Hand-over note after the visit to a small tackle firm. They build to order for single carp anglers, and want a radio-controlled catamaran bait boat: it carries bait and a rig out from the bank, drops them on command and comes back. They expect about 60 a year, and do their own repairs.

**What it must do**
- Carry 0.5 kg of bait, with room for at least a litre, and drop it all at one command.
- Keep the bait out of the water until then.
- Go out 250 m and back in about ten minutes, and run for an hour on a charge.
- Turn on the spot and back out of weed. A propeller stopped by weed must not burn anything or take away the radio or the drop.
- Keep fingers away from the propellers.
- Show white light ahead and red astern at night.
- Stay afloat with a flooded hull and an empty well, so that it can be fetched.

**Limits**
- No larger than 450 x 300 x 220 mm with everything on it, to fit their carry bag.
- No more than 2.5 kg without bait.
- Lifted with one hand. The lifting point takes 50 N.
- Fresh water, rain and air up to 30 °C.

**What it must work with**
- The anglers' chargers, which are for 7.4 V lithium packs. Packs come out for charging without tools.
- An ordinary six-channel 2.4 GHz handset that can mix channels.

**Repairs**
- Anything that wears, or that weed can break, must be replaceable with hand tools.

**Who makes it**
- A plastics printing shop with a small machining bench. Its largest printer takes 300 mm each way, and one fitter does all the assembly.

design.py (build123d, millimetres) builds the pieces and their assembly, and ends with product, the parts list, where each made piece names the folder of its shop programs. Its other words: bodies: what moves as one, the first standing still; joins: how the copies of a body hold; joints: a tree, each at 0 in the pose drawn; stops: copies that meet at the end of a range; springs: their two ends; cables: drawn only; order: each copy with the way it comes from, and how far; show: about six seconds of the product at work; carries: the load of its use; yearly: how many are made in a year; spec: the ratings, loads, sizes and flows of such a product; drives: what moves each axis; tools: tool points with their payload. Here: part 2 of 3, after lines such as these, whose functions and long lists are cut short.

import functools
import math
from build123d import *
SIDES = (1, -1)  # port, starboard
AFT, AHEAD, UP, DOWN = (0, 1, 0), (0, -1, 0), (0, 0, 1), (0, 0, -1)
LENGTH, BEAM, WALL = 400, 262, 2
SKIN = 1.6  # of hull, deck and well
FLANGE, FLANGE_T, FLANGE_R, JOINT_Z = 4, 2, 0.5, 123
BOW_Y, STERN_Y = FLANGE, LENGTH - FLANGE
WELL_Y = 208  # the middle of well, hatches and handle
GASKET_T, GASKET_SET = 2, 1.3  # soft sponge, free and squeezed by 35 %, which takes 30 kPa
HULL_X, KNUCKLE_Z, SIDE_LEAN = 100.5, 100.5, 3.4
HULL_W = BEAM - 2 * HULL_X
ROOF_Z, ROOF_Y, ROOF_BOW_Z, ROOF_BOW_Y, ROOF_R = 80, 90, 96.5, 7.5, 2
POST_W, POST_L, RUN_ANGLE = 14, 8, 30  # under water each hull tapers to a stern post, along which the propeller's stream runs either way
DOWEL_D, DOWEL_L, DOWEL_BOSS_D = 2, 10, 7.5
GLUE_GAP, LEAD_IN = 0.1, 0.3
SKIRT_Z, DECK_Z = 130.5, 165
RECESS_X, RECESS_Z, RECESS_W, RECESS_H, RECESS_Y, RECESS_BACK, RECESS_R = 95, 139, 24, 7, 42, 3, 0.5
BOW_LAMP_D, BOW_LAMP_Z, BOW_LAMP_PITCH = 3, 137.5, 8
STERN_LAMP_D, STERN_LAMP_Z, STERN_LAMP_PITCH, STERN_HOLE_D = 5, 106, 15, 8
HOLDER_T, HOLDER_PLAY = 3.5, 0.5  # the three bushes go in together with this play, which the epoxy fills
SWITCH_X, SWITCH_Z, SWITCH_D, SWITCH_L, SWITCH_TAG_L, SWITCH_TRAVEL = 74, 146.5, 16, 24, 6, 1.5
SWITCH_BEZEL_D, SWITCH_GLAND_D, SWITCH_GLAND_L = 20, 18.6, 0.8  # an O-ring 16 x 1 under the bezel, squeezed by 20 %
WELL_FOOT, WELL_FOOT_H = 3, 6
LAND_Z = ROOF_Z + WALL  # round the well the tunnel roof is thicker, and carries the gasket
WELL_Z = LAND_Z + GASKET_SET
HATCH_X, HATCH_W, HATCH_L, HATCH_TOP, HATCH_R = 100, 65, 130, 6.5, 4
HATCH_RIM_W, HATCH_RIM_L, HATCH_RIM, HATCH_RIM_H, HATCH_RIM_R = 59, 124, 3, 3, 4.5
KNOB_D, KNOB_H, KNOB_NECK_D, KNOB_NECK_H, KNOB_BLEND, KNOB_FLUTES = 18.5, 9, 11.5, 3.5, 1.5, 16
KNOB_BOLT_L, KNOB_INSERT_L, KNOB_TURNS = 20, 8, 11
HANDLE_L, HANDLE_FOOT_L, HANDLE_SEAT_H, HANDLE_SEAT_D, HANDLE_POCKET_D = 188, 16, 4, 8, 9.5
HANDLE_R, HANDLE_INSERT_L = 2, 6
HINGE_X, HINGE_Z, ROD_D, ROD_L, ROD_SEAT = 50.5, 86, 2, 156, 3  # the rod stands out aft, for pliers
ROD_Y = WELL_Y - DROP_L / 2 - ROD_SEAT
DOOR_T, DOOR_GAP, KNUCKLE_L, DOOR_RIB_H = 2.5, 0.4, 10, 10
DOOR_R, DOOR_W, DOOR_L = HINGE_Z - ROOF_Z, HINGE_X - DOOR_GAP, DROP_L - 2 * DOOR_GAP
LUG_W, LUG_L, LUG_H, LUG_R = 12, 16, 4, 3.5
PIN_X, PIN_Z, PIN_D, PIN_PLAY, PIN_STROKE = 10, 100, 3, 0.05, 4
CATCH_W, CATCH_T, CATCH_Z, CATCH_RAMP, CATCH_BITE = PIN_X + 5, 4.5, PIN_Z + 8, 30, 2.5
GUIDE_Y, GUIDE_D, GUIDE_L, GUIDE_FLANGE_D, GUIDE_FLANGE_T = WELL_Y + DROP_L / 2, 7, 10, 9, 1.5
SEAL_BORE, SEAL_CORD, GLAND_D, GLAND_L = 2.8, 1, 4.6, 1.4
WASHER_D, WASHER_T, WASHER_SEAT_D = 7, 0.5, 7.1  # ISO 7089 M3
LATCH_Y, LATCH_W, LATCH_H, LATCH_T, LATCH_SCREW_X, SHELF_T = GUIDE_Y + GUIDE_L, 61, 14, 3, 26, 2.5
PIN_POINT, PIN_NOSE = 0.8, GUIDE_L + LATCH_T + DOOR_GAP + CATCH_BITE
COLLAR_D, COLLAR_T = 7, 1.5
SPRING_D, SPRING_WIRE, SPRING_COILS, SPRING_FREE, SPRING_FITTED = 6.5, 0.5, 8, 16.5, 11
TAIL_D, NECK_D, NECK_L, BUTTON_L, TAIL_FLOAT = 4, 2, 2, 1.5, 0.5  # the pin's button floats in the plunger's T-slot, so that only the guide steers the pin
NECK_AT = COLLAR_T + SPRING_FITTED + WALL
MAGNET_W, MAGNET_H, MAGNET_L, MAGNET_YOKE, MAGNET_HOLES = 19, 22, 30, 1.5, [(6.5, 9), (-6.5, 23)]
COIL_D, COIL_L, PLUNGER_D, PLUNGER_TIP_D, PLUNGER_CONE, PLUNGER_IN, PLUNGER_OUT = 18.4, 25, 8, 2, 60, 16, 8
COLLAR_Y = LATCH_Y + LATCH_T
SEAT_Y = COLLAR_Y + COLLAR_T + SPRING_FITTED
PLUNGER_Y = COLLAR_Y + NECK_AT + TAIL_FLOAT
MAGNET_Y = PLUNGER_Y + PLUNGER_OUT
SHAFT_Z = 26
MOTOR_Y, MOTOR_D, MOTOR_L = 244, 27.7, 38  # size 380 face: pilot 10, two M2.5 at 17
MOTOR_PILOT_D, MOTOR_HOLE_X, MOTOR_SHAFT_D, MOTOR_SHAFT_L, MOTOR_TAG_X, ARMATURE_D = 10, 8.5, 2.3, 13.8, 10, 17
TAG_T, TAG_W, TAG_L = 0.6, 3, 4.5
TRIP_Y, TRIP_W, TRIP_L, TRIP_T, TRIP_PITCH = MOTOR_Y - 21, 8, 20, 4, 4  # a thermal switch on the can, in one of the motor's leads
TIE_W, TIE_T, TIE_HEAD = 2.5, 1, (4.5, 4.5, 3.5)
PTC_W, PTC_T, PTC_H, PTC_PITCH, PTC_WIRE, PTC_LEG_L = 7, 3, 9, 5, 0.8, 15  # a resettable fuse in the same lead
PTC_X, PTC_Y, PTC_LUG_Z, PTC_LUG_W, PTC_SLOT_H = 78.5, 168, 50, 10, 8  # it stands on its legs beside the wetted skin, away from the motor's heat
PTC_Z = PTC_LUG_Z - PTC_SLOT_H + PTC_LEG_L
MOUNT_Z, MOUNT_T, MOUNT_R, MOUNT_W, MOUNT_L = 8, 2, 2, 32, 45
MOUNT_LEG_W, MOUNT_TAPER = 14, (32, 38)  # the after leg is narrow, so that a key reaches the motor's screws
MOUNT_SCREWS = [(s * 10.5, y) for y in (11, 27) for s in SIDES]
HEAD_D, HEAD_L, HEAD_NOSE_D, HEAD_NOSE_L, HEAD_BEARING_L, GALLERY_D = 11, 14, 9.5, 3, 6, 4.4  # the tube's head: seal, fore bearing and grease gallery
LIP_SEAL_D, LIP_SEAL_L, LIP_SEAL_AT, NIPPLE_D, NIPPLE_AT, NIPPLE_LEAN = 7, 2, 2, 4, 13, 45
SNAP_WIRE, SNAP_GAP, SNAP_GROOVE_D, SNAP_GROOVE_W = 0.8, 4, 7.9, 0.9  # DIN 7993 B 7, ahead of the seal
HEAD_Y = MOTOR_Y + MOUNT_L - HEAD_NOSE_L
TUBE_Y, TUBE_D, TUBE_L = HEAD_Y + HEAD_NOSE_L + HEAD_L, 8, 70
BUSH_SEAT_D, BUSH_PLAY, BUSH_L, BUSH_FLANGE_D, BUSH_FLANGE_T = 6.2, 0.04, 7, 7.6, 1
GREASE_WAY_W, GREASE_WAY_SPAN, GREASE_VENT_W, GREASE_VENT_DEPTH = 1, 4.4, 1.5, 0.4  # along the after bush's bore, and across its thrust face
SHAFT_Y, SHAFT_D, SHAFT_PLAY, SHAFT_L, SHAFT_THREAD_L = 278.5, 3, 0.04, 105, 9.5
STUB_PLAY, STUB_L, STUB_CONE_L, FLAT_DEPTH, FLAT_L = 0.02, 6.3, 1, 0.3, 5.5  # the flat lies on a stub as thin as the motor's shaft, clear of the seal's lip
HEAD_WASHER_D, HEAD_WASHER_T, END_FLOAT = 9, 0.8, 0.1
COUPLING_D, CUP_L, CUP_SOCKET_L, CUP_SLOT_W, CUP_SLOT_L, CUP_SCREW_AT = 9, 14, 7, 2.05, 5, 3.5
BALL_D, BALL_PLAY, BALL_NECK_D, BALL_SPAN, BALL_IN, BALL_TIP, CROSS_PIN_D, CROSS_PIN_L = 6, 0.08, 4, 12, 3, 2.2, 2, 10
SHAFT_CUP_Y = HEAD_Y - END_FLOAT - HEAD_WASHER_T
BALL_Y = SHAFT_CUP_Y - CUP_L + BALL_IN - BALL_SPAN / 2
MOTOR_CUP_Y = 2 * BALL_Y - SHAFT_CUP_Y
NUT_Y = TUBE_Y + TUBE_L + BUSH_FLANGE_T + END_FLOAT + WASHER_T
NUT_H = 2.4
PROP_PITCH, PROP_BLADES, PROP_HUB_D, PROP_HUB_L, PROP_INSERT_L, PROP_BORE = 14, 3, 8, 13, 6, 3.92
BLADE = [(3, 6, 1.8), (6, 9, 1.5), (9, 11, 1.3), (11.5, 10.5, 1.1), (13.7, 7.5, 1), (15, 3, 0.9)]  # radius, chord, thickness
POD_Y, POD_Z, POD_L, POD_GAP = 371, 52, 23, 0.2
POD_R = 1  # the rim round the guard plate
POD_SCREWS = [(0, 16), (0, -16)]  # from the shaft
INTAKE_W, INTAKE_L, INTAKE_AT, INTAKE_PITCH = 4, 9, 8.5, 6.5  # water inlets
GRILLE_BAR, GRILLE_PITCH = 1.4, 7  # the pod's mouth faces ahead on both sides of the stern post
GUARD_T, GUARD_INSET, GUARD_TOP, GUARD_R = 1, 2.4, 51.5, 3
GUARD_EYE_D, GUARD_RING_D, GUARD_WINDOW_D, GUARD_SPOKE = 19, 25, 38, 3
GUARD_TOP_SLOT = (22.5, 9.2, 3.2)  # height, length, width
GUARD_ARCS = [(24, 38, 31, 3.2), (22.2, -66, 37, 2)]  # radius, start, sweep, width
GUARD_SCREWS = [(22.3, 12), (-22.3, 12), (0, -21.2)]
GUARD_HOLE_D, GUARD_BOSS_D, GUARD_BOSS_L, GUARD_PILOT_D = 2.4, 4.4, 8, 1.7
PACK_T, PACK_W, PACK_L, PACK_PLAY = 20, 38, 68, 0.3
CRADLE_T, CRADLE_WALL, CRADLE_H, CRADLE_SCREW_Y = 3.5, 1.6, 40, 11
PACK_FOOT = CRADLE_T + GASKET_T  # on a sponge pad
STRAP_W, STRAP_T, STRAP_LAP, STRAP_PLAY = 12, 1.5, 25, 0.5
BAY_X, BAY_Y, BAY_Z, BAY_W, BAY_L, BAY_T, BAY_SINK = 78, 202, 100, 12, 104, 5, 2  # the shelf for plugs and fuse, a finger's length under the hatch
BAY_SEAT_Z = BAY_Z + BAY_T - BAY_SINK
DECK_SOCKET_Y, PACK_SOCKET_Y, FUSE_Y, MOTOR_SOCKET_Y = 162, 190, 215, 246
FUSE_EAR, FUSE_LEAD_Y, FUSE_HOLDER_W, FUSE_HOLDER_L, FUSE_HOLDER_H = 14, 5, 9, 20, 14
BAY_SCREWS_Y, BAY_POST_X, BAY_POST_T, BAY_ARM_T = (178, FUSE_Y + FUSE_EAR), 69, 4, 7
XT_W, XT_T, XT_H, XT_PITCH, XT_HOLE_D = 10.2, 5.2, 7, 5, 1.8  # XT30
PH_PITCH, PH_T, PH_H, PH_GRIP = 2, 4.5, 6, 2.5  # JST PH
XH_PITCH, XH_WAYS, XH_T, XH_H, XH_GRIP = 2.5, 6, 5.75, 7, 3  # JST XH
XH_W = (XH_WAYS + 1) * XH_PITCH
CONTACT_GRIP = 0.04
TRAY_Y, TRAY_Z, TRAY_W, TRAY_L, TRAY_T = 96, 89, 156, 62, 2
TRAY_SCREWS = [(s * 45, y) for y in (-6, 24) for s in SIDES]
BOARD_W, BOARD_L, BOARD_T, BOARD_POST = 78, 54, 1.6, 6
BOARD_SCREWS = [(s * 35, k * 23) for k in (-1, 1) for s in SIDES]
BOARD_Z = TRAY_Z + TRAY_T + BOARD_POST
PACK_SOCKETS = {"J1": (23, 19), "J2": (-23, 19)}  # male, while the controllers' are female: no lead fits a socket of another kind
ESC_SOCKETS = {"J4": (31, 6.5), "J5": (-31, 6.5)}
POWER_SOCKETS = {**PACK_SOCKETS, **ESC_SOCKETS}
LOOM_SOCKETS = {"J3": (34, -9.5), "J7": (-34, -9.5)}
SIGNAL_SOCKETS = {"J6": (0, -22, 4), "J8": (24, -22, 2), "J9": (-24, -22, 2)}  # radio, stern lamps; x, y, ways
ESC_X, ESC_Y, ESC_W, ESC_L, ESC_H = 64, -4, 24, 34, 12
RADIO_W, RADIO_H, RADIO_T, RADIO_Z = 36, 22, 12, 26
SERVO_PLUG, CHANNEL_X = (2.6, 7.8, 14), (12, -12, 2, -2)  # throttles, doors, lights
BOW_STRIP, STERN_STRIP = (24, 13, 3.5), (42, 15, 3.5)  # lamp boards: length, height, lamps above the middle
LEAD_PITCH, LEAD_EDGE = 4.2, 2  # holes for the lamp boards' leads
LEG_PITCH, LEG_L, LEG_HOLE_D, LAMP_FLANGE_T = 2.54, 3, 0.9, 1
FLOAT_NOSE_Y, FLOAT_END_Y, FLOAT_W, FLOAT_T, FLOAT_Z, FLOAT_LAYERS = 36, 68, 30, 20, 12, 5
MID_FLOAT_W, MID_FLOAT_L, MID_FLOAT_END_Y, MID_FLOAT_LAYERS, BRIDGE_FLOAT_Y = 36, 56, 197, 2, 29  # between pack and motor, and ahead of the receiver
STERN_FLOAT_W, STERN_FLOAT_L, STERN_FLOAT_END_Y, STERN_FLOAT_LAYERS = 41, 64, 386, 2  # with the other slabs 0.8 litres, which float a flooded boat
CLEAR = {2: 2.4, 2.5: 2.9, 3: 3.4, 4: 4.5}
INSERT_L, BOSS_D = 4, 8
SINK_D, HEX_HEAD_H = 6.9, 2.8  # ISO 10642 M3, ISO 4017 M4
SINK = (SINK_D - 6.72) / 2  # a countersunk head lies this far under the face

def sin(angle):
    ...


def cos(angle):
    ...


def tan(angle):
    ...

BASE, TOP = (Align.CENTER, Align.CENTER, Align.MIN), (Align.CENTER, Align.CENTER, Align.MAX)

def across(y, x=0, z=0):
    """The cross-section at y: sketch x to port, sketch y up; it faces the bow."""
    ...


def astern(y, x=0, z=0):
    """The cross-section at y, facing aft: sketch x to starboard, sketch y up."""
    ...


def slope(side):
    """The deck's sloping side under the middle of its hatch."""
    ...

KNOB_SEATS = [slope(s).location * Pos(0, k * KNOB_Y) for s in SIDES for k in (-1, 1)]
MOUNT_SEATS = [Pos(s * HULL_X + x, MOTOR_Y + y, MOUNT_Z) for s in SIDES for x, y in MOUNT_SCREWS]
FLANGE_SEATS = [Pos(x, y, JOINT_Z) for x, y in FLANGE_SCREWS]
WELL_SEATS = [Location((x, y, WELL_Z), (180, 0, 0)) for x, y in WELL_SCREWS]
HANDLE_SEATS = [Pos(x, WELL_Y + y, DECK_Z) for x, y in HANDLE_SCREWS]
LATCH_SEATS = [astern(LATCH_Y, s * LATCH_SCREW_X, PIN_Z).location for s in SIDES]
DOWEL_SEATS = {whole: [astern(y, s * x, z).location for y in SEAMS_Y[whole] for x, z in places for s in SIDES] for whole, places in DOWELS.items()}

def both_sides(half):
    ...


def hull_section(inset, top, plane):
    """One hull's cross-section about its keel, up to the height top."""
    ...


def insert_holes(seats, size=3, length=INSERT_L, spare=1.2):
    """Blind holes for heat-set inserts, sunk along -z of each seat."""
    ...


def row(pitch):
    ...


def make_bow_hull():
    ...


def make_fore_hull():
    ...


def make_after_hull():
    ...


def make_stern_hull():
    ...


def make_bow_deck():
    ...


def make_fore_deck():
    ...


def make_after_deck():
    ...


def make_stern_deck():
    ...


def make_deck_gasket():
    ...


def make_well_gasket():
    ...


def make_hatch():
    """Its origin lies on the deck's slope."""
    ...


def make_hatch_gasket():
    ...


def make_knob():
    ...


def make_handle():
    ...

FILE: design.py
# ---------------------------------------------------------------- doors and release


def make_port_door():
    """Its origin lies on the hinge, half way along."""
    end, pin = DOOR_L / 2, (PIN_X - HINGE_X, PIN_Z - HINGE_Z)
    with BuildPart() as catch:
        with BuildSketch(Plane.YZ.offset(-DOOR_W)):
            top, ramp_foot = CATCH_Z - HINGE_Z, pin[1] + PIN_D / 2 + 1
            Polygon((end, -DOOR_R), (end, ramp_foot), (end - (top - ramp_foot) * tan(CATCH_RAMP), top), (end - CATCH_T, top), (end - CATCH_T, 0), (end - LUG_L + 2, -DOOR_R), align=None)
        extrude(amount=CATCH_W)
        Cylinder(DOOR_W, DOOR_L, rotation=(90, 0, 0), mode=Mode.INTERSECT)  # it swings past the other door's catch
        with Locations((pin[0], end, pin[1] + (PIN_D - PIN_PLAY) / 2)):
            Box(PIN_D + 1.4, 4 * CATCH_T, PIN_D + 1.4, align=TOP, mode=Mode.SUBTRACT)
    with BuildPart() as door:
        with BuildSketch(Plane.XZ):
            Circle(DOOR_R)
            Circle(DOOR_R - DOOR_T, mode=Mode.SUBTRACT)
            Rectangle(DOOR_R, DOOR_R, align=(Align.MIN, Align.MAX), mode=Mode.INTERSECT)
            with Locations((0, -DOOR_R)):
                Rectangle(DOOR_W, DOOR_T, align=(Align.MAX, Align.MIN))
        extrude(amount=end, both=True)
        with BuildSketch(across(end - CATCH_T, -DOOR_W, -DOOR_R)):  # rib along the free edge; bait slides off its flank
            Polygon((0, 0), (LUG_W, 0), (LUG_W, DOOR_T), (DOOR_T + 1, DOOR_RIB_H), (0, DOOR_RIB_H), align=None)
        extrude(amount=DOOR_L - CATCH_T - 2 * WELL_FOOT)
        with Locations(*[(0, y) for y in row(end - KNUCKLE_L / 2)]):
            Cylinder(DOOR_R - DOOR_T + 0.5, KNUCKLE_L, rotation=(90, 0, 0))
        with BuildSketch(Plane((-DOOR_W + LUG_W / 2, end - LUG_L / 2, -DOOR_R))):  # thumb lug
            RectangleRounded(LUG_W, LUG_L, LUG_R)
        extrude(amount=-LUG_H)
        add(catch.part)
        Cylinder(ROD_D / 2 + 0.15, DOOR_L, rotation=(90, 0, 0), mode=Mode.SUBTRACT)
    return door.part


def make_starboard_door():
    with BuildPart() as door:
        add(mirror(make_port_door(), Plane.YZ, mode=Mode.PRIVATE))
    return door.part


def make_hinge_rod():
    with BuildPart() as rod:
        Cylinder(ROD_D / 2, ROD_L, align=BASE)
        chamfer(rod.edges().filter_by(GeomType.CIRCLE), LEAD_IN)
    return rod.part


def turned(profile):
    """A round piece about z from its half section, as (diameter, z)."""
    with BuildPart() as piece:
        with BuildSketch(Plane.XZ):
            Polygon(*[(d / 2, z) for d, z in profile], align=None)
        revolve(axis=Axis.Z)
    return piece.part


# Half sections of the turned pieces, from the end that is cut first
PIN_PROFILE = [(PIN_D - PIN_PLAY - 2 * PIN_POINT, -PIN_NOSE), (PIN_D - PIN_PLAY, -PIN_NOSE + PIN_POINT), (PIN_D - PIN_PLAY, 0), (COLLAR_D, 0), (COLLAR_D, COLLAR_T)]
GUIDE_PROFILE = [(GUIDE_D - 0.8, -GUIDE_L), (GUIDE_D, -GUIDE_L + 0.4), (GUIDE_D, -GUIDE_FLANGE_T), (GUIDE_FLANGE_D, -GUIDE_FLANGE_T), (GUIDE_FLANGE_D, 0)]
BUSH_PROFILE = [(BUSH_SEAT_D - BUSH_PLAY - 0.6, -BUSH_L), (BUSH_SEAT_D - BUSH_PLAY, -BUSH_L + 0.6), (BUSH_SEAT_D - BUSH_PLAY, 0), (BUSH_FLANGE_D, 0), (BUSH_FLANGE_D, BUSH_FLANGE_T)]
STUB_PROFILE = [(MOTOR_SHAFT_D - STUB_PLAY - 2 * LEAD_IN, 0), (MOTOR_SHAFT_D - STUB_PLAY, LEAD_IN), (MOTOR_SHAFT_D - STUB_PLAY, STUB_L), (SHAFT_D - SHAFT_PLAY, STUB_L + STUB_CONE_L)]


def make_release_pin():
    """Its origin lies on the face of the collar that stops it; the tail carries the spring, and ends in a button for the plunger."""
    button = NECK_AT + NECK_L
    tail = [(TAIL_D, COLLAR_T), (TAIL_D, NECK_AT), (NECK_D, NECK_AT), (NECK_D, button), (TAIL_D, button), (TAIL_D, button + BUTTON_L - LEAD_IN), (TAIL_D - 2 * LEAD_IN, button + BUTTON_L)]
    return turned([(0, -PIN_NOSE), *PIN_PROFILE, *tail, (0, button + BUTTON_L)])


def make_pin_guide():
    """The gland takes an O-ring 2.8 x 1, squeezed by 17 %; it drags with about 0.5 N, against 1.7 N from the spring.
    Its after wall is a washer, 0.13 clear of the pin, that the latch bracket holds in its seat."""
    mouth, floor = -WASHER_T, -WASHER_T - GLAND_L
    gland = [(WASHER_SEAT_D, 0), (WASHER_SEAT_D, mouth), (GLAND_D + 0.4, mouth), (GLAND_D, mouth - LEAD_IN), (GLAND_D, floor), (PIN_D, floor)]
    return turned([(PIN_D, -GUIDE_L), *GUIDE_PROFILE, *gland])


def make_pin_spring():
    with BuildPart() as spring:
        Cylinder(SPRING_D / 2, SPRING_FITTED, align=BASE)
        Hole(SPRING_D / 2 - SPRING_WIRE)
    return spring.part


def make_latch_bracket():
    """Its origin lies on the well's pad, midway between the pins. Pins, springs and magnets drop in from above."""
    reach, room, floor, top = MAGNET_Y + MAGNET_L - LATCH_Y, 2 * PIN_X + MAGNET_W + 1, -MAGNET_H / 2 - SHELF_T, LATCH_H / 2
    with BuildPart() as bracket:
        with BuildSketch(astern(0)):  # the ears are cut away over the well's lugs
            root = room / 2 + WALL
            Polygon(*both_sides([(root, floor), (root, floor + WALL), (LATCH_W / 2, floor + WALL + LATCH_W / 2 - root), (LATCH_W / 2, top)]), align=None)
        extrude(amount=LATCH_T)
        with BuildSketch(Plane.YZ):
            Polygon((0, floor), (reach, floor), (reach, floor + 2 * SHELF_T), (SEAT_Y + WALL - LATCH_Y, top), (0, top), align=None)
        extrude(amount=root, both=True)
        for fore, after in ((COLLAR_Y, SEAT_Y), (SEAT_Y + WALL, MAGNET_Y + MAGNET_L)):  # the springs' seat stands between both rooms
            with Locations((0, fore - LATCH_Y, -MAGNET_H / 2)):
                Box(room, after - fore, MAGNET_H, align=(Align.CENTER, Align.MIN, Align.MIN), mode=Mode.SUBTRACT)
        for y, d, length in ((LATCH_Y, PIN_D, LATCH_T), (SEAT_Y, TAIL_D, WALL)):
            with BuildSketch(astern(y - LATCH_Y)):
                with Locations(*[(s * PIN_X, top) for s in SIDES]):
                    SlotCenterToCenter(LATCH_H, d + 2 * TAIL_FLOAT, rotation=90)
            extrude(amount=length, mode=Mode.SUBTRACT)
        with Locations(*[astern(0, s * LATCH_SCREW_X) for s in SIDES]):
            Hole(CLEAR[3] / 2, 2 * LATCH_T)
        with Locations(*[(s * PIN_X - x, MAGNET_Y - LATCH_Y + y) for s in SIDES for x, y in MAGNET_HOLES]):
            Hole(CLEAR[2] / 2)
    return bracket.part


# ---------------------------------------------------------------- drives


def mount_legs():
    """The legs of the motor mount, about the shaft line: width, and holes as (x, diameter)."""
    motor = [(0, MOTOR_PILOT_D + 2 * GLUE_GAP), *[(s * MOTOR_HOLE_X, CLEAR[2.5]) for s in SIDES]]
    return (MOUNT_W, motor), (MOUNT_LEG_W, [(0, HEAD_NOSE_D + 2 * GLUE_GAP)])


def mount_plan(fore, after):
    """The outline of the motor mount's floor between two stations."""
    return both_sides([(MOUNT_W / 2, fore), (MOUNT_W / 2, MOUNT_TAPER[0]), (MOUNT_LEG_W / 2, MOUNT_TAPER[1]), (MOUNT_LEG_W / 2, after)])


def make_motor_mount():
    """Bent aluminium, which doubles the motor's cooling surface. Its origin lies on the shaft line, at the motor's face."""
    floor = MOUNT_Z - SHAFT_Z
    with BuildPart() as mount:
        with BuildSketch(Plane.YZ):
            with Locations((MOUNT_L / 2, 0)):
                RectangleRounded(MOUNT_L, -2 * floor, MOUNT_R + MOUNT_T)
                RectangleRounded(MOUNT_L - 2 * MOUNT_T, -2 * (floor + MOUNT_T), MOUNT_R, mode=Mode.SUBTRACT)
        extrude(amount=MOUNT_W, both=True)
        with BuildSketch():
            Polygon(*mount_plan(0, MOUNT_L), align=None)
        extrude(amount=SHAFT_Z, dir=DOWN, mode=Mode.INTERSECT)
        for y, (width, holes) in zip((0, MOUNT_L - MOUNT_T), mount_legs()):
            with BuildSketch(astern(y)):
                Circle(width / 2)
                Rectangle(width, width / 2, align=(Align.CENTER, Align.MAX), mode=Mode.SUBTRACT)
            extrude(amount=MOUNT_T)
            for x, d in holes:
                with Locations(astern(y + MOUNT_T, x)):
                    Hole(d / 2, MOUNT_T)
        with Locations(*MOUNT_SCREWS):
            Hole(CLEAR[3] / 2)
    return mount.part


def make_stern_tube():
    half = [(BUSH_SEAT_D, LEAD_IN), (BUSH_SEAT_D + 2 * LEAD_IN, 0), (TUBE_D - 2 * LEAD_IN, 0), (TUBE_D, LEAD_IN)]
    return turned([*half, *[(d, TUBE_L - z) for d, z in reversed(half)]])


def make_tube_head():
    """The stern tube's fore bush; its origin lies on the thrust face. It takes a lip seal 3 x 7 x 2 between a shoulder and a snap ring,
    and a grease nipple M4. The seal is packed at the bench; the bearing's film lies between nipple and seal, and lets no grease through under 0.3 MPa."""
    seat, end = LIP_SEAL_AT + LIP_SEAL_L, HEAD_NOSE_L + HEAD_L
    bore = [(GALLERY_D, end + BUSH_L), (GALLERY_D, seat + HEAD_BEARING_L), (SHAFT_D, seat + HEAD_BEARING_L), (SHAFT_D, seat), (LIP_SEAL_D, seat), (LIP_SEAL_D, LEAD_IN), (LIP_SEAL_D + LEAD_IN, 0)]
    outside = [(HEAD_NOSE_D - LEAD_IN, 0), (HEAD_NOSE_D, LEAD_IN), (HEAD_NOSE_D, HEAD_NOSE_L), (HEAD_D, HEAD_NOSE_L), (HEAD_D, end)]
    with BuildPart() as head:
        add(turned([*bore, *outside, *[(d, end - z) for d, z in reversed(BUSH_PROFILE[:3])]]))
        with Locations((0, 0, LIP_SEAL_AT)):
            Cylinder(SNAP_GROOVE_D / 2, SNAP_GROOVE_W, align=TOP, mode=Mode.SUBTRACT)
        with Locations(Location((0, 0, NIPPLE_AT), (-90, 0, 0))):
            Cylinder(NIPPLE_D / 2, HEAD_D, align=BASE, mode=Mode.SUBTRACT)
    return head.part


def make_shaft_bush():
    """The after bush. It has no seal: fresh grease comes out by two grooves, and passes under the thrust washer by a third.
    That takes 0.07 MPa at the nipple, and 0.11 at 0.1 ml a second. The grease that stays in them holds back over 1 m of water."""
    with BuildPart() as bush:
        add(turned([(SHAFT_D, -BUSH_L), *BUSH_PROFILE, (SHAFT_D + 2 * LEAD_IN, BUSH_FLANGE_T), (SHAFT_D, BUSH_FLANGE_T - LEAD_IN)]))
        with Locations((0, 0, BUSH_FLANGE_T)):
            Box(GREASE_WAY_SPAN, GREASE_WAY_W, BUSH_L + BUSH_FLANGE_T, align=TOP, mode=Mode.SUBTRACT)
            Box(2 * BUSH_FLANGE_D, GREASE_VENT_W, GREASE_VENT_DEPTH, align=TOP, mode=Mode.SUBTRACT)
    return bush.part


def make_propeller_shaft():
    """M3 at the after end; at the fore end a stub with a flat for the set screw, and a cone that opens the seal's lip."""
    journal, thread = SHAFT_D - SHAFT_PLAY, SHAFT_L - SHAFT_THREAD_L
    with BuildPart() as shaft:
        add(turned([(0, 0), *STUB_PROFILE, (journal, thread), (SHAFT_D, thread), (SHAFT_D, SHAFT_L - 0.4), (SHAFT_D - 0.8, SHAFT_L), (0, SHAFT_L)]))
        with Locations((0, MOTOR_SHAFT_D / 2 - FLAT_DEPTH)):
            Box(SHAFT_D, SHAFT_D, FLAT_L, align=(Align.CENTER, Align.MIN, Align.MIN), mode=Mode.SUBTRACT)
    return shaft.part


def make_coupling_cup():
    """Either end of the double ball-and-pin joint: one sits on the motor, one on the propeller shaft."""
    floor = CUP_L - CUP_SOCKET_L
    with BuildPart() as cup:
        outside = [(COUPLING_D - 0.6, 0), (COUPLING_D, 0.3), (COUPLING_D, CUP_L - 0.3), (COUPLING_D - 0.6, CUP_L)]
        add(turned([(MOTOR_SHAFT_D, LEAD_IN), (MOTOR_SHAFT_D + 2 * LEAD_IN, 0), *outside, (BALL_D + 0.6, CUP_L), (BALL_D, CUP_L - 0.3), (BALL_D, floor), (MOTOR_SHAFT_D, floor)]))
        with Locations((0, 0, CUP_L)):
            Box(2 * COUPLING_D, CUP_SLOT_W, CUP_SLOT_L, align=TOP, mode=Mode.SUBTRACT)
        with Locations(Location((0, 0, CUP_SCREW_AT), (-90, 0, 0))):
            Cylinder(1.5, COUPLING_D, align=BASE, mode=Mode.SUBTRACT)
    return cup.part


def make_coupling_ball():
    """A ball for each cup; leaning 2 degrees between them, it takes up 0.4 of offset. Its origin lies in the middle."""
    with BuildPart() as ball:
        Cylinder(BALL_NECK_D / 2, BALL_SPAN)
        with Locations(*[(0, 0, k * BALL_SPAN / 2) for k in (-1, 1)]):
            Sphere((BALL_D - BALL_PLAY) / 2)
            Cylinder(CROSS_PIN_D / 2, COUPLING_D, rotation=(0, 90, 0), mode=Mode.SUBTRACT)
        Cylinder(BALL_D, BALL_SPAN + 2 * BALL_TIP, mode=Mode.INTERSECT)
    return ball.part

def make_starboard_propeller():
    """Right-handed; its origin lies on the face that meets the lock nut."""
    with BuildPart(mode=Mode.PRIVATE) as blade:
        for radius, chord, thickness in BLADE:
            with BuildSketch(Plane.YZ.offset(radius)):
                with Locations((0, PROP_INSERT_L)):
                    SlotOverall(chord, thickness, rotation=math.degrees(math.atan(PROP_PITCH / (2 * math.pi * radius))))
        loft()
    with BuildPart() as propeller:
        Cylinder(PROP_HUB_D / 2, PROP_HUB_L, align=BASE)
        fillet(propeller.edges().sort_by(Axis.Z)[-1], PROP_HUB_D / 2 - 0.5)
        with PolarLocations(0, PROP_BLADES):
            add(blade.part)
        with Locations(Rot(180, 0, 0)):  # the knurled insert is melted in
            CounterSinkHole(PROP_BORE / 2, PROP_BORE / 2 + LEAD_IN, PROP_INSERT_L + 3.5, 90)
    return propeller.part


def make_port_propeller():
    with BuildPart() as propeller:
        add(mirror(make_starboard_propeller(), Plane.YZ, mode=Mode.PRIVATE))
    return propeller.part


def make_pod():
    """Its origin lies on the shaft line, at the stern post; z runs aft."""
    keel, top = Plane((0, -SHAFT_Z, 0)), POD_Z - POD_GAP
    with BuildPart() as pod:
        extrude(hull_section(0, top, keel), POD_L)
        fillet(pod.edges().group_by(Axis.Z)[-1].sort_by(Axis.Y)[:-1], POD_R)
        extrude(hull_section(WALL, POD_Z, keel), POD_L, mode=Mode.SUBTRACT)
        with BuildSketch():  # a strip that lies on the stern post, and bars across the mouth
            Rectangle(POST_W, 2 * POD_Z)
            with GridLocations(0, GRILLE_PITCH, 1, 8):
                Rectangle(HULL_W, GRILLE_BAR)
            add(hull_section(WALL / 2, top, Plane.XY).moved(Pos(0, -SHAFT_Z)), mode=Mode.INTERSECT)
        extrude(amount=WALL)
        with BuildSketch(Plane.YZ):  # inlets in the sides and the keel
            with Locations(*[((k - 1.5) * INTAKE_PITCH - 0.5, INTAKE_AT) for k in range(6)]):
                SlotOverall(INTAKE_L, INTAKE_W, rotation=90)
        extrude(amount=HULL_W, both=True, mode=Mode.SUBTRACT)
        with BuildSketch(Plane.XZ):
            with Locations(*[((k - 2.5) * INTAKE_PITCH, INTAKE_AT) for k in range(6)]):
                SlotOverall(INTAKE_L, INTAKE_W, rotation=90)
        extrude(amount=SHAFT_Z, mode=Mode.SUBTRACT)
        for x, y in GUARD_SCREWS:  # bosses for the guard, each joined to the pod's wall
            outward = math.copysign(90, x) - 90 if x else -90
            with BuildSketch(Plane.XY.offset(POD_L - GUARD_T)):
                with Locations(Location((x, y), outward)):
                    Circle(GUARD_BOSS_D / 2)
                    Rectangle(GUARD_BOSS_D - 0.6, GUARD_BOSS_D, align=(Align.MIN, Align.CENTER))
            extrude(amount=-GUARD_BOSS_L)
        with Locations(*[(x, y, POD_L - GUARD_T) for x, y in GUARD_SCREWS]):
            Hole(GUARD_PILOT_D / 2, GUARD_BOSS_L - 1)
        with Locations(*POD_SCREWS):
            Hole(CLEAR[3] / 2, WALL + 1)
        Hole(TUBE_D / 2 + 0.2, WALL + 1)
    return pod.part


def guard_outline():
    """The guard plate about the shaft line."""
    with BuildSketch(mode=Mode.PRIVATE) as plate:
        with Locations((0, -SHAFT_Z)):
            add(hull_section(GUARD_INSET, GUARD_TOP, Plane.XY))
        fillet(plate.vertices().group_by(Axis.Y)[-1], GUARD_R)
        Circle(GUARD_WINDOW_D / 2, mode=Mode.SUBTRACT)
        Circle(GUARD_RING_D / 2)
        Circle(GUARD_EYE_D / 2, mode=Mode.SUBTRACT)
        for angle in (45, -45):  # the spokes cross the eye, to keep fingers out
            Rectangle(GUARD_WINDOW_D + 1, GUARD_SPOKE, rotation=angle)
        with Locations((0, GUARD_TOP_SLOT[0])):
            SlotOverall(*GUARD_TOP_SLOT[1:], mode=Mode.SUBTRACT)
        for radius, start, sweep, width in GUARD_ARCS:
            for first in (start, 180 - start - sweep):
                SlotArc(Edge.make_circle(radius, start_angle=first, end_angle=first + sweep), width, mode=Mode.SUBTRACT)
        with Locations(*GUARD_SCREWS):
            Circle(GUARD_HOLE_D / 2, mode=Mode.SUBTRACT)
    return plate.sketch


def make_guard_plate():
    with BuildPart() as guard:
        extrude(guard_outline(), GUARD_T)
    return guard.part


# ---------------------------------------------------------------- trays, boards and foam


def make_battery_tray():
    """A cup for the pack. Its strap passes under the floor, and stands up in a channel on each side."""
    half_w, half_l = PACK_T / 2 + PACK_PLAY, PACK_W / 2 + PACK_PLAY
    span, slot = PACK_T + 2 * (STRAP_T + STRAP_PLAY + PACK_PLAY), STRAP_W + 2 * STRAP_PLAY
    with BuildPart() as tray:
        with BuildSketch():
            RectangleRounded(2 * (half_w + CRADLE_WALL), 2 * (half_l + CRADLE_WALL), 2)
            RectangleRounded(span + 2 * CRADLE_WALL, slot + 2 * CRADLE_WALL, CRADLE_WALL)
            Rectangle(span, slot, mode=Mode.SUBTRACT)
            Rectangle(PACK_T, slot)
        extrude(amount=CRADLE_H)
        with Locations((0, 0, CRADLE_T)):
            Box(2 * half_w, 2 * half_l, CRADLE_H, align=BASE, mode=Mode.SUBTRACT)
        chamfer(tray.faces().sort_by(Axis.Z)[-1].inner_wires()[0].edges(), 0.6)
        with Locations(*[(0, k * CRADLE_SCREW_Y, CRADLE_T) for k in (-1, 1)]):
            CounterSinkHole(CLEAR[3] / 2, SINK_D / 2, counter_sink_angle=90)
    return tray.part


def make_battery_pad():
    with BuildPart() as pad:
        with BuildSketch():
            RectangleRounded(PACK_T - 2, PACK_W - 2, 3)
        extrude(amount=GASKET_T)
    return pad.part


def make_plug_shelf():
    """Sockets and fuse holder are wired on it at the bench, and go in and out with it. Its origin lies under its middle."""
    sockets = [(DECK_SOCKET_Y, XH_T, XH_W), (PACK_SOCKET_Y, XT_T, XT_W), (MOTOR_SOCKET_Y, XT_T, XT_W)]
    with BuildPart() as shelf:
        with BuildSketch():
            RectangleRounded(BAY_W, BAY_L, 2)
            for y, thickness, width in sockets:
                with Locations((0, y - BAY_Y)):
                    RectangleRounded(thickness - 1.4, width - 1.6, 1, mode=Mode.SUBTRACT)
            with Locations(*[(0, y - BAY_Y) for y in (*BAY_SCREWS_Y, FUSE_Y - FUSE_LEAD_Y, FUSE_Y + FUSE_LEAD_Y)]):
                Circle(CLEAR[3] / 2, mode=Mode.SUBTRACT)
        extrude(amount=BAY_T)
        with BuildSketch(Plane.XY.offset(BAY_T)):
            for y, thickness, width in (*sockets, (FUSE_Y + BOSS_D / 2, FUSE_HOLDER_W, FUSE_HOLDER_L + BOSS_D)):
                with Locations((0, y - BAY_Y)):
                    Rectangle(thickness + 2 * GLUE_GAP, width + 2 * GLUE_GAP)
        extrude(amount=-BAY_SINK, mode=Mode.SUBTRACT)
    return shelf.part


def make_electronics_tray():
    front = -TRAY_L / 2
    with BuildPart() as tray:
        with BuildSketch():
            RectangleRounded(TRAY_W, TRAY_L, 4)
            RectangleRounded(BOARD_W - 2 * BOSS_D - 4, BOARD_L - 2 * BOSS_D, 4, mode=Mode.SUBTRACT)
        extrude(amount=TRAY_T)
        with Locations(*BOARD_SCREWS):
            Cylinder(BOSS_D / 2 - 0.5, TRAY_T + BOARD_POST, align=BASE)
        with Locations((0, front)):  # upright that holds the receiver high
            Box(RADIO_W, LATCH_T, RADIO_Z + RADIO_H / 2, align=(Align.CENTER, Align.MIN, Align.MIN))
        with Locations(*[(s * ESC_X, ESC_Y) for s in SIDES]):  # kerbs that locate the controllers
            Box(ESC_W + 3, ESC_L + 3, TRAY_T + 2, align=BASE)
            with Locations((0, 0, TRAY_T)):
                Box(ESC_W + 0.6, ESC_L + 0.6, ESC_H, align=BASE, mode=Mode.SUBTRACT)
        with Locations(*TRAY_SCREWS):
            Hole(CLEAR[3] / 2)
        add(insert_holes([Pos(x, y, TRAY_T + BOARD_POST) for x, y in BOARD_SCREWS]), mode=Mode.SUBTRACT)
    return tray.part


def make_switch_board():
    with BuildPart() as board:
        with BuildSketch():
            RectangleRounded(BOARD_W, BOARD_L, 2)
            with Locations(*BOARD_SCREWS):
                Circle(1.6, mode=Mode.SUBTRACT)
            with Locations(*[(x, y + s * XT_PITCH / 2) for x, y in POWER_SOCKETS.values() for s in SIDES]):
                Circle(XT_HOLE_D / 2, mode=Mode.SUBTRACT)
        extrude(amount=BOARD_T)
    return board.part


def lamp_board(length, height, lamp_y, pitch):
    """Its origin lies on the middle lamp."""
    with BuildPart() as board:
        with BuildSketch():
            with Locations((0, -lamp_y)):
                RectangleRounded(length, height, 1)
            with Locations(*[(x + s * LEG_PITCH / 2, 0) for x in row(pitch) for s in SIDES], *[(s * LEAD_PITCH / 2, LEAD_EDGE - lamp_y - height / 2) for s in SIDES]):
                Circle(LEG_HOLE_D / 2, mode=Mode.SUBTRACT)
        extrude(amount=BOARD_T)
    return board.part


def make_bow_lamp_board():
    return lamp_board(*BOW_STRIP, BOW_LAMP_PITCH)


def make_stern_lamp_board():
    return lamp_board(*STERN_STRIP, STERN_LAMP_PITCH)


def make_stern_lamp_holder():
    """Three bushes on one strip, which is bedded on the inside of the transom; they end flush in its holes."""
    with BuildPart() as holder:
        with BuildSketch():
            SlotCenterToCenter(2 * STERN_LAMP_PITCH, STERN_HOLE_D + 2 * WALL)
        extrude(amount=-HOLDER_T)
        with Locations(*[(x, 0) for x in row(STERN_LAMP_PITCH)]):
            Cylinder((STERN_HOLE_D - HOLDER_PLAY) / 2, SKIN, align=BASE)
        chamfer(holder.edges().group_by(Axis.Z)[-1], 0.3)
        with Locations(*[(x, 0) for x in row(STERN_LAMP_PITCH)]):
            Hole((STERN_LAMP_D + GLUE_GAP) / 2)
    return holder.part


def make_buoyancy_slab():
    with BuildPart() as slab:
        with BuildSketch() as outline:
            Polygon(*both_sides([(WALL, FLOAT_NOSE_Y), (FLOAT_W / 2, FLOAT_END_Y)]), align=None)
            fillet(outline.vertices(), 2)
        extrude(amount=FLOAT_T)
    return slab.part


def make_middle_buoyancy_slab():
    with BuildPart() as slab:
        with BuildSketch():
            RectangleRounded(MID_FLOAT_W, MID_FLOAT_L, 2)
        extrude(amount=FLOAT_T)
    return slab.part


def make_stern_buoyancy_slab():
    with BuildPart() as slab:
        with BuildSketch():
            RectangleRounded(STERN_FLOAT_W, STERN_FLOAT_L, 2)
        extrude(amount=FLOAT_T)
    return slab.part


# ---------------------------------------------------------------- bought parts


def cap_screw(d, length, head_d, key):
    """ISO 4762"""
    with BuildPart() as screw:
        Cylinder(head_d / 2, d, align=BASE)
        Cylinder(d / 2, length, align=TOP)
        with BuildSketch(Plane.XY.offset(d)):
            RegularPolygon(key / 2, 6, major_radius=False)
        extrude(amount=-d / 2, mode=Mode.SUBTRACT)
    return screw.part


def domed_screw(d, length, head_d, head_h, key):
    """ISO 7380, and the pan-head tapping screw"""
    with BuildPart() as screw:
        with BuildSketch(Plane.XZ):
            with BuildLine():
                Polyline((key * 0.6, head_h), (0, head_h), (0, -length), (d / 2 - 0.35, -length), (d / 2, -length + 0.35), (d / 2, 0), (head_d / 2, 0), (head_d / 2, 0.25))
                RadiusArc((key * 0.6, head_h), (head_d / 2, 0.25), head_d / 2)
            make_face()
        revolve(axis=Axis.Z)
        with BuildSketch(Plane.XY.offset(head_h)):
            RegularPolygon(key / 2, 6, major_radius=False)
        extrude(amount=-1, mode=Mode.SUBTRACT)
    return screw.part


def button_screw(length):
    return domed_screw(3, length, 5.7, 1.65, 2)


def sunk_screw(length):
    """ISO 10642 M3"""
    with BuildPart() as screw:
        add(turned([(0, 0), (6.72, 0), (3, -1.86), (3, -length), (0, -length)]))
        with BuildSketch():
            RegularPolygon(1, 6, major_radius=False)
        extrude(amount=-1.1, mode=Mode.SUBTRACT)
    return screw.part


def set_screw():
    """ISO 4026 M3 x 3"""
    with BuildPart() as screw:
        add(turned([(0, 0), (3, 0), (3, -2.65), (2.3, -3), (0, -3)]))
        with BuildSketch():
            RegularPolygon(0.75, 6, major_radius=False)
        extrude(amount=-1.2, mode=Mode.SUBTRACT)
    return screw.part


def hex_bolt(length):
    """ISO 4017 M4"""
    with BuildPart() as bolt:
        with BuildSketch():
            RegularPolygon(3.5, 6, major_radius=False)
        extrude(amount=HEX_HEAD_H)
        Cylinder(2, length, align=TOP)
    return bolt.part


def nut(d, flats, height):
    with BuildPart() as part:
        with BuildSketch():
            RegularPolygon(flats / 2, 6, major_radius=False)
            Circle(d / 2, mode=Mode.SUBTRACT)
        extrude(amount=height)
    return part.part


def ring(bore, outside, z0, z1):
    return turned([(bore, z0), (outside, z0), (outside, z1), (bore, z1)])


def insert(size=3, length=INSERT_L):
    return ring(size, size + 1, -length, 0)


def dowel(d, length):
    return turned([(0, 0), (d - 0.4, 0), (d, 0.2), (d, length - 0.2), (d - 0.4, length), (0, length)])


def o_ring(bore):
    with BuildPart() as seal:
        Torus((bore + SEAL_CORD) / 2, SEAL_CORD / 2)
    return seal.part


def motor_can():
    """Its origin lies on the face that is screwed to the mount."""
    bore, back = MOTOR_SHAFT_D + 0.06, -MOTOR_L
    with BuildPart() as can:
        nose = [(bore, 2.6), (MOTOR_PILOT_D, 2.6), (MOTOR_PILOT_D, 0), (MOTOR_D - 2, 0), (MOTOR_D, -1)]
        add(turned([*nose, (MOTOR_D, back), (MOTOR_PILOT_D, back), (MOTOR_PILOT_D, back - 3), (bore, back - 3)]))
        with Locations((0, 0, back + 2)):
            Cylinder(ARMATURE_D / 2 + 0.4, MOTOR_L - 7, align=BASE, mode=Mode.SUBTRACT)
        with Locations(*[(s * MOTOR_TAG_X, 0, back) for s in SIDES]):
            Box(TAG_T, TAG_W, TAG_L, align=TOP)
        with Locations(*[(s * MOTOR_HOLE_X, 0) for s in SIDES]):
            Cylinder(1.25, 4, align=TOP, mode=Mode.SUBTRACT)
    return can.part


def motor_rotor():
    back = -MOTOR_L
    armature = [(MOTOR_SHAFT_D, back + 2.1), (6, back + 2.1), (6, back + 10), (ARMATURE_D, back + 10), (ARMATURE_D, -8), (6, -8), (6, -5.1), (MOTOR_SHAFT_D, -5.1)]
    return turned([(0, back - 3), (MOTOR_SHAFT_D, back - 3), *armature, (MOTOR_SHAFT_D, MOTOR_SHAFT_L), (0, MOTOR_SHAFT_L)])


def motor_tie():
    """A cable tie round the can and its thermal switch; its origin lies on the motor's axis."""
    radius, top = MOTOR_D / 2, MOTOR_D / 2 + TRIP_T
    leaves = math.degrees(math.atan2(top, TRIP_W / 2) - math.acos(radius / math.hypot(top, TRIP_W / 2)))
    with BuildSketch(mode=Mode.PRIVATE) as bundle:
        Circle(radius)
        Polygon(*both_sides([(radius * cos(leaves), radius * sin(leaves)), (TRIP_W / 2, top)]), align=None)
    with BuildPart() as tie:
        with BuildSketch():
            offset(bundle.sketch, TIE_T)
            add(bundle.sketch, mode=Mode.SUBTRACT)
        extrude(amount=TIE_W / 2, both=True)
        with Locations(Location((0, top, 0), (-90, 0, 0))):
            Box(*TIE_HEAD, align=BASE)
    return tie.part


def resettable_fuse():
    """A radial PTC; its origin lies between the roots of its legs."""
    with BuildPart() as part:
        add(block(PTC_W, PTC_T, PTC_H))
        with Locations(*[(s * PTC_PITCH / 2, 0) for s in SIDES]):
            Box(PTC_WIRE, PTC_WIRE, PTC_LEG_L, align=TOP)
    return part.part


def coned(d, tip):
    """A rod that starts at z = 0, and ends at tip in the plunger's cone."""
    return [(0, 0), (d, 0), (d, tip - (d - PLUNGER_TIP_D) / 2 / tan(PLUNGER_CONE / 2)), (PLUNGER_TIP_D, tip), (0, tip)]


def magnet_frame():
    """Open-frame solenoid with a conical pole; its origin lies where the plunger goes in."""
    with BuildPart() as frame:
        Box(MAGNET_W, MAGNET_H, MAGNET_L, align=BASE)
        with Locations((0, 0, MAGNET_L / 2)):
            Box(MAGNET_W, MAGNET_H - 2 * MAGNET_YOKE, COIL_L, mode=Mode.SUBTRACT)
            Cylinder(COIL_D / 2, COIL_L)
        add(turned(coned(PLUNGER_D + 0.1, PLUNGER_IN + PIN_STROKE)), mode=Mode.SUBTRACT)
        with Locations(*[Location((x, -MAGNET_H / 2, z), (90, 0, 0)) for x, z in MAGNET_HOLES]):  # tapped collars
            Cylinder(2, SHELF_T, align=TOP)
            Cylinder(1, SHELF_T, align=TOP, mode=Mode.SUBTRACT)
    return frame.part


def magnet_plunger():
    lip = NECK_L - TAIL_FLOAT
    with BuildPart() as plunger:
        add(turned(coned(PLUNGER_D, PLUNGER_OUT + PLUNGER_IN)))
        Box(NECK_D + 2 * TAIL_FLOAT, PLUNGER_D, lip, align=BASE, mode=Mode.SUBTRACT)
        with Locations((0, 0, lip)):
            Box(TAIL_D + 2 * TAIL_FLOAT, PLUNGER_D, BUTTON_L + 0.2, align=BASE, mode=Mode.SUBTRACT)
    return plunger.part


def lip_seal():
    """Radial shaft seal 3 x 7 x 2; its lip faces the grease."""
    lip = [(SHAFT_D + 1.2, 0.7), (SHAFT_D + 0.5, LIP_SEAL_L - 0.2), (SHAFT_D - 0.3, LIP_SEAL_L - 0.5), (SHAFT_D + 0.3, 0)]
    return turned([(LIP_SEAL_D, 0), (LIP_SEAL_D, LIP_SEAL_L), (LIP_SEAL_D - 1.2, LIP_SEAL_L), (LIP_SEAL_D - 1.2, 0.7), *lip])


def snap_ring():
    """Round wire, as it lies in its groove."""
    radius = (SNAP_GROOVE_D - SNAP_WIRE) / 2
    with BuildPart() as part:
        with BuildSketch(Plane.XZ):
            with Locations((radius, 0)):
                Circle(SNAP_WIRE / 2)
        revolve(axis=Axis.Z, revolution_arc=360 - math.degrees(SNAP_GAP / radius))
    return part.part


def grease_nipple():
    """Its origin lies under the hexagon; the head leans toward the hatch."""
    with BuildPart() as nipple:
        with BuildSketch():
            RegularPolygon(3, 6, major_radius=False)
        extrude(amount=5)
        Cylinder(NIPPLE_D / 2, 3, align=TOP)
        with Locations(Location((0, 0, 3), (-NIPPLE_LEAN, 0, 0))):
            add(turned([(0, 0), (3.2, 0), (3.2, 4.5), (4.5, 5.5), (4.5, 6.5), (2.5, 8), (0, 8)]))
    return nipple.part


def switch_body():
    with BuildPart() as body:
        bezel = [(SWITCH_D, SWITCH_GLAND_L), (SWITCH_GLAND_D, SWITCH_GLAND_L), (SWITCH_GLAND_D, 0), (SWITCH_BEZEL_D, 0), (SWITCH_BEZEL_D, 1), (SWITCH_BEZEL_D - 1, 1.5)]
        add(turned([(0, -SWITCH_L), (SWITCH_D, -SWITCH_L), *bezel, (12.2, 1.5), (12.2, -3 - SWITCH_TRAVEL), (0, -3 - SWITCH_TRAVEL)]))
        with Locations(*[(s * XT_PITCH / 2, 0, -SWITCH_L) for s in SIDES]):
            Box(0.8, 4.8, SWITCH_TAG_L, align=TOP)
    return body.part


def switch_button():
    return turned([(0, -3), (12, -3), (12, 1.5), (11, 2), (0, 2)])


def lamp(d, height, flange_t=LAMP_FLANGE_T):
    """A leaded LED; its origin lies on the back of its flange."""
    with BuildPart() as led:
        Cylinder(d / 2, height, align=BASE)
        fillet(led.edges().sort_by(Axis.Z)[-1], d / 2 - 0.1)
        Cylinder(d / 2 + 0.45, flange_t, align=BASE)
        with Locations(*[(s * LEG_PITCH / 2, 0) for s in SIDES]):
            Box(0.5, 0.5, LEG_L, align=TOP)
    return led.part


def block(width, length, height, radius=1):
    with BuildPart() as part:
        with BuildSketch():
            RectangleRounded(width, length, radius)
        extrude(amount=height)
    return part.part


def keyed(width, thickness):
    """The outline of a connector: one corner is cut off, so that it mates one way only."""
    with BuildSketch(mode=Mode.PRIVATE) as outline:
        Rectangle(width, thickness)
        chamfer(outline.vertices().group_by(Axis.X)[-1].sort_by(Axis.Y)[-1], thickness / 3)
    return outline.sketch


def socket(width, thickness, height):
    with BuildPart() as part:
        Box(width, thickness, height, align=BASE)
        extrude(keyed(width - 1.4, thickness - 1.4).moved(Pos(0, 0, height)), -(height - 2), mode=Mode.SUBTRACT)
    return part.part


def plug(width, thickness, height, grip):
    """Its origin lies on the mouth of its socket."""
    with BuildPart() as part:
        Box(width, thickness, grip, align=BASE)
        extrude(keyed(width - 1.4, thickness - 1.4 + CONTACT_GRIP), -(height - 2))
    return part.part


def ph_width(ways):
    return (ways + 1) * PH_PITCH


def fuse_holder():
    with BuildPart() as holder:
        Box(FUSE_HOLDER_W, FUSE_HOLDER_L, FUSE_HOLDER_H, align=BASE)
        with Locations((0, FUSE_EAR - 1)):
            Box(BOSS_D, BOSS_D + 2, BAY_SINK, align=BASE)
        with Locations((0, FUSE_EAR)):
            Hole(CLEAR[3] / 2)
        with Locations((0, 0, FUSE_HOLDER_H)):
            with Locations((0, -4), (0, 4)):
                Box(0.8, 2.8, 7.5, align=TOP, mode=Mode.SUBTRACT)
    return holder.part


def fuse():
    """Mini blade fuse, ISO 8820-3"""
    with BuildPart() as part:
        Box(3.8, 10.9, 8.8, align=BASE)
        with Locations((0, -4), (0, 4)):
            Box(0.8 + CONTACT_GRIP, 2.8, 7.5, align=TOP)
    return part.part


def speed_controller():
    with BuildPart() as unit:
        add(block(ESC_W, ESC_L, ESC_H))
        with Locations((0, 0, ESC_H)):
            with GridLocations(3.5, 0, 6, 1):
                Box(1.8, ESC_L - 6, 3, align=TOP, mode=Mode.SUBTRACT)
    return unit.part


def receiver():
    with BuildPart() as unit:
        add(block(RADIO_W, RADIO_T, RADIO_H))
        with Locations(*[(x, 0, RADIO_H) for x in CHANNEL_X]):
            Box(*SERVO_PLUG[:2], SERVO_PLUG[2] / 2, align=TOP, mode=Mode.SUBTRACT)
    return unit.part


def servo_plug():
    with BuildPart() as part:
        Box(SERVO_PLUG[0] + CONTACT_GRIP, *SERVO_PLUG[1:])
    return part.part


def pack():
    return block(PACK_T, PACK_W, PACK_L, 7)


def pack_strap():
    """Drawn tight round the pack and the tray's floor, on whose underside its origin lies.
    Its ends lap over the pack's top and down one side: 5 cm2 of hooks, which hold 40 N in each leg."""
    height = PACK_FOOT + PACK_L
    with BuildPart() as strap:
        with BuildSketch(Plane.XZ):
            with Locations((PACK_T / 2 + 2 * STRAP_T, height + 2 * STRAP_T)):
                RectangleRounded(PACK_T + 2 * STRAP_T, STRAP_LAP + 2 * STRAP_T, STRAP_T, align=(Align.MAX, Align.MAX))
            with Locations((0, height / 2)):
                RectangleRounded(PACK_T + 2 * STRAP_T, height + 2 * STRAP_T, STRAP_T)
                Rectangle(PACK_T, height, mode=Mode.SUBTRACT)
        extrude(amount=STRAP_W / 2, both=True)
    return strap.part


# ---------------------------------------------------------------- assembly


def on_shaft(side, y):
    return astern(y, side * HULL_X, SHAFT_Z).location


def on_pin(side, y):
    return astern(y, side * PIN_X, PIN_Z).location


def on_board(x, y, *_, turn=0):
    return Location((x, TRAY_Y + y, BOARD_Z + BOARD_T), (0, 0, turn))


def on_shelf(y):
    return [Location((s * BAY_X, y, BAY_SEAT_Z), (0, 0, 90)) for s in SIDES]


def lifted(seats, height):
    return [seat * Pos(0, 0, height) for seat in seats]


def shafts(y):
    return [on_shaft(side, y) for side in SIDES]


def pins(y):
    return [on_pin(side, y) for side in SIDES]


BOW_LAMP_Y = RECESS_Y + RECESS_BACK + LAMP_FLANGE_T
STERN_LAMP_Y = STERN_Y - SKIN - HOLDER_T - LAMP_FLANGE_T
RADIO_SEAT = (0, TRAY_Y - (TRAY_L + RADIO_T) / 2, TRAY_Z + RADIO_Z - RADIO_H / 2)

if __name__ == "__main__":
    hatch, hatch_gasket, knob, rod, pin, guide, spring = make_hatch(), make_hatch_gasket(), make_knob(), make_hinge_rod(), make_release_pin(), make_pin_guide(), make_pin_spring()
    mount, tube, bush, shaft, cup, ball = make_motor_mount(), make_stern_tube(), make_shaft_bush(), make_propeller_shaft(), make_coupling_cup(), make_coupling_ball()
    pod, guard, cradle, slab, stern_slab = make_pod(), make_guard_plate(), make_battery_tray(), make_buoyancy_slab(), make_stern_buoyancy_slab()
    bow_board, stern_board, lamp_holder = make_bow_lamp_board(), make_stern_lamp_board(), make_stern_lamp_holder()
    m3_insert, m3x6, m3x8_sunk, grub, washer = insert(), button_screw(6), sunk_screw(8), set_screw(), ring(3.2, WASHER_D, 0, WASHER_T)
    xt_male, xt_female = socket(XT_W, XT_T, XT_H), plug(XT_W, XT_T, XT_H, XT_H)
    xh_socket, xh_plug = socket(XH_W, XH_T, XH_H), plug(XH_W, XH_T, XH_H, XH_GRIP)
    ph_socket = {ways: socket(ph_width(ways), PH_T, PH_H) for ways in (2, 4)}
    ph_plug = {ways: plug(ph_width(ways), PH_T, PH_H, PH_GRIP) for ways in (2, 4)}
    motor_seats = [seat * Pos(k * MOTOR_HOLE_X, 0) for seat in shafts(MOTOR_Y + MOUNT_T) for k in (-1, 1)]
    cup_seats = [on_shaft(s, y) * Rot(0, turn, 0) for s in SIDES for y, turn in ((MOTOR_CUP_Y, 0), (SHAFT_CUP_Y, 180))]
    power_seats, esc_seats, loom_seats = [[on_board(*at, turn=90) for at in places.values()] for places in (PACK_SOCKETS, ESC_SOCKETS, LOOM_SOCKETS)]
    outlet = Pos(0, 0, 2 * XT_H) * Rot(180, 0, 0)  # where power leaves, the female half stands and the male half is plugged on
    radio_seat, *stern_seats = [on_board(*at) for at in SIGNAL_SOCKETS.values()]

    assembly = Compound(children=[
        Location() * make_bow_hull(),  # Bow hull-1
        Location() * make_fore_hull(),  # Fore hull-1
        Location() * make_after_hull(),  # After hull-1
        Location() * make_stern_hull(),  # Stern hull-1
        Location() * make_bow_deck(),  # Bow deck-1
        Location() * make_fore_deck(),  # Fore deck-1
        Location() * make_after_deck(),  # After deck-1
        Location() * make_stern_deck(),  # Stern deck-1
        *[seat * dowel(DOWEL_D, DOWEL_L) for seat in lifted(DOWEL_SEATS["hull"], -DOWEL_L / 2)],  # Hull dowel
        *[seat * dowel(DOWEL_D, DOWEL_L) for seat in lifted(DOWEL_SEATS["deck"], -DOWEL_L / 2)],  # Deck dowel
        Pos(0, 0, JOINT_Z - GASKET_SET) * make_deck_gasket(),  # Deck gasket-1
        Pos(0, WELL_Y, LAND_Z) * make_well_gasket(),  # Well gasket-1
        *[seat * m3_insert for seat in FLANGE_SEATS],  # Flange insert
        *[seat * m3x6 for seat in lifted(FLANGE_SEATS, FLANGE_T)],  # Flange screw
        *[seat * m3_insert for seat in WELL_SEATS],  # Well insert
        *[seat * m3x8_sunk for seat in lifted(WELL_SEATS, WELL_Z - ROOF_Z - SINK)],  # Well screw

        Pos(0, WELL_Y, DECK_Z) * make_handle(),  # Handle-1
        *[seat * insert(4, HANDLE_INSERT_L) for seat in HANDLE_SEATS],  # Handle insert
        *[seat * cap_screw(4, 10, 7, 3) for seat in lifted(HANDLE_SEATS, HANDLE_SEAT_H)],  # Handle screw
        *[slope(s).location * hatch for s in SIDES],  # Hatch

        *[slope(s).offset(HATCH_RIM_H + GASKET_SET - GASKET_T).location * hatch_gasket for s in SIDES],  # Hatch gasket
        *[seat * insert(4, KNOB_INSERT_L) for seat in KNOB_SEATS],  # Knob insert
        *[seat * knob for seat in lifted(KNOB_SEATS, HATCH_TOP)],  # Knob
        *[seat * hex_bolt(KNOB_BOLT_L) for seat in lifted(KNOB_SEATS, HATCH_TOP + KNOB_H - HEX_HEAD_H)],  # Knob bolt

        Pos(HINGE_X, WELL_Y, HINGE_Z) * make_port_door(),  # Port door-1
        Pos(-HINGE_X, WELL_Y, HINGE_Z) * make_starboard_door(),  # Starboard door-1
        *[astern(ROD_Y, s * HINGE_X, HINGE_Z).location * rod for s in SIDES],  # Hinge rod
        *[seat * guide for seat in pins(LATCH_Y)],  # Pin guide
        *[seat * o_ring(SEAL_BORE) for seat in pins(LATCH_Y - WASHER_T - GLAND_L / 2)],  # Pin seal
        *[seat * washer for seat in pins(LATCH_Y - WASHER_T)],  # Gland washer
        Pos(0, LATCH_Y, PIN_Z) * make_latch_bracket(),  # Latch bracket-1
        *[seat * m3_insert for seat in LATCH_SEATS],  # Latch insert
        *[seat * m3x6 for seat in lifted(LATCH_SEATS, LATCH_T)],  # Latch screw
        *[seat * pin for seat in pins(COLLAR_Y)],  # Release pin
        *[seat * spring for seat in pins(COLLAR_Y + COLLAR_T)],  # Pin spring
        *[seat * magnet_plunger() for seat in pins(PLUNGER_Y)],  # Magnet plunger
        *[seat * magnet_frame() for seat in pins(MAGNET_Y)],  # Magnet frame
        *[Location((s * PIN_X - x, MAGNET_Y + y, PIN_Z - MAGNET_H / 2 - SHELF_T), (180, 0, 0)) * cap_screw(2, 5, 3.8, 1.5) for s in SIDES for x, y in MAGNET_HOLES],  # Magnet screw

        *[Pos(s * HULL_X, MOTOR_Y, SHAFT_Z) * mount for s in SIDES],  # Motor mount
        *[seat * m3_insert for seat in MOUNT_SEATS],  # Mount insert
        *[seat * m3x6 for seat in lifted(MOUNT_SEATS, MOUNT_T)],  # Mount screw
        *[seat * motor_can() for seat in shafts(MOTOR_Y)],  # Motor can
        *[seat * motor_rotor() for seat in shafts(MOTOR_Y)],  # Motor rotor
        *[Pos(s * HULL_X, TRIP_Y, SHAFT_Z + MOTOR_D / 2) * block(TRIP_W, TRIP_L, TRIP_T) for s in SIDES],  # Thermal switch
        *[seat * motor_tie() for seat in shafts(TRIP_Y)],  # Motor tie
        *[Location((s * PTC_X, PTC_Y, PTC_Z), (0, 0, 90)) * resettable_fuse() for s in SIDES],  # Resettable fuse
        *[seat * ring(2.7, 6, 0, WASHER_T) for seat in motor_seats],  # Motor washer
        *[seat * cap_screw(2.5, 6, 4.5, 2) for seat in lifted(motor_seats, WASHER_T)],  # Motor screw
        *[seat * cup for seat in cup_seats],  # Coupling cup
        *[seat * Rot(-90, 0, 0) * Pos(0, 0, MOTOR_SHAFT_D / 2 + 3) * grub for seat in shafts(MOTOR_CUP_Y + CUP_SCREW_AT)],  # Cup screw
        *[seat * ball for seat in shafts(BALL_Y)],  # Coupling ball
        *[seat * Rot(0, 90, 0) * Pos(k * BALL_SPAN / 2, 0, -CROSS_PIN_L / 2) * dowel(CROSS_PIN_D, CROSS_PIN_L) for seat in shafts(BALL_Y) for k in (1, -1)],  # Cross pin
        *[seat * Rot(-90, 0, 0) * Pos(0, 0, MOTOR_SHAFT_D / 2 - FLAT_DEPTH + 3) * grub for seat in shafts(SHAFT_CUP_Y - CUP_SCREW_AT)],  # Shaft screw
        *[seat * tube for seat in shafts(TUBE_Y)],  # Stern tube
        *[seat * make_tube_head() for seat in shafts(HEAD_Y)],  # Tube head
        *[seat * lip_seal() for seat in shafts(HEAD_Y + LIP_SEAL_AT)],  # Shaft seal
        *[seat * snap_ring() for seat in shafts(HEAD_Y + LIP_SEAL_AT - SNAP_GROOVE_W / 2)],  # Snap ring
        *[seat * Rot(-90, 0, 0) * Pos(0, 0, HEAD_D / 2 + LEAD_IN) * grease_nipple() for seat in shafts(HEAD_Y + NIPPLE_AT)],  # Grease nipple
        *[seat * bush for seat in shafts(TUBE_Y + TUBE_L)],  # Shaft bush
        *[seat * shaft for seat in shafts(SHAFT_Y)],  # Propeller shaft
        *[seat * ring(3.2, HEAD_WASHER_D, 0, HEAD_WASHER_T) for seat in shafts(SHAFT_CUP_Y)],  # Head washer
        *[seat * washer for seat in shafts(NUT_Y - WASHER_T)],  # Thrust washer
        *[seat * nut(3, 5.5, NUT_H) for seat in shafts(NUT_Y)],  # Lock nut
        on_shaft(1, NUT_Y + NUT_H) * make_port_propeller(),  # Port propeller-1
        on_shaft(-1, NUT_Y + NUT_H) * make_starboard_propeller(),  # Starboard propeller-1
        *[seat * Rot(180, 0, 0) * insert(3, PROP_INSERT_L) for seat in shafts(NUT_Y + NUT_H)],  # Propeller insert
        *[seat * pod for seat in shafts(POD_Y)],  # Pod
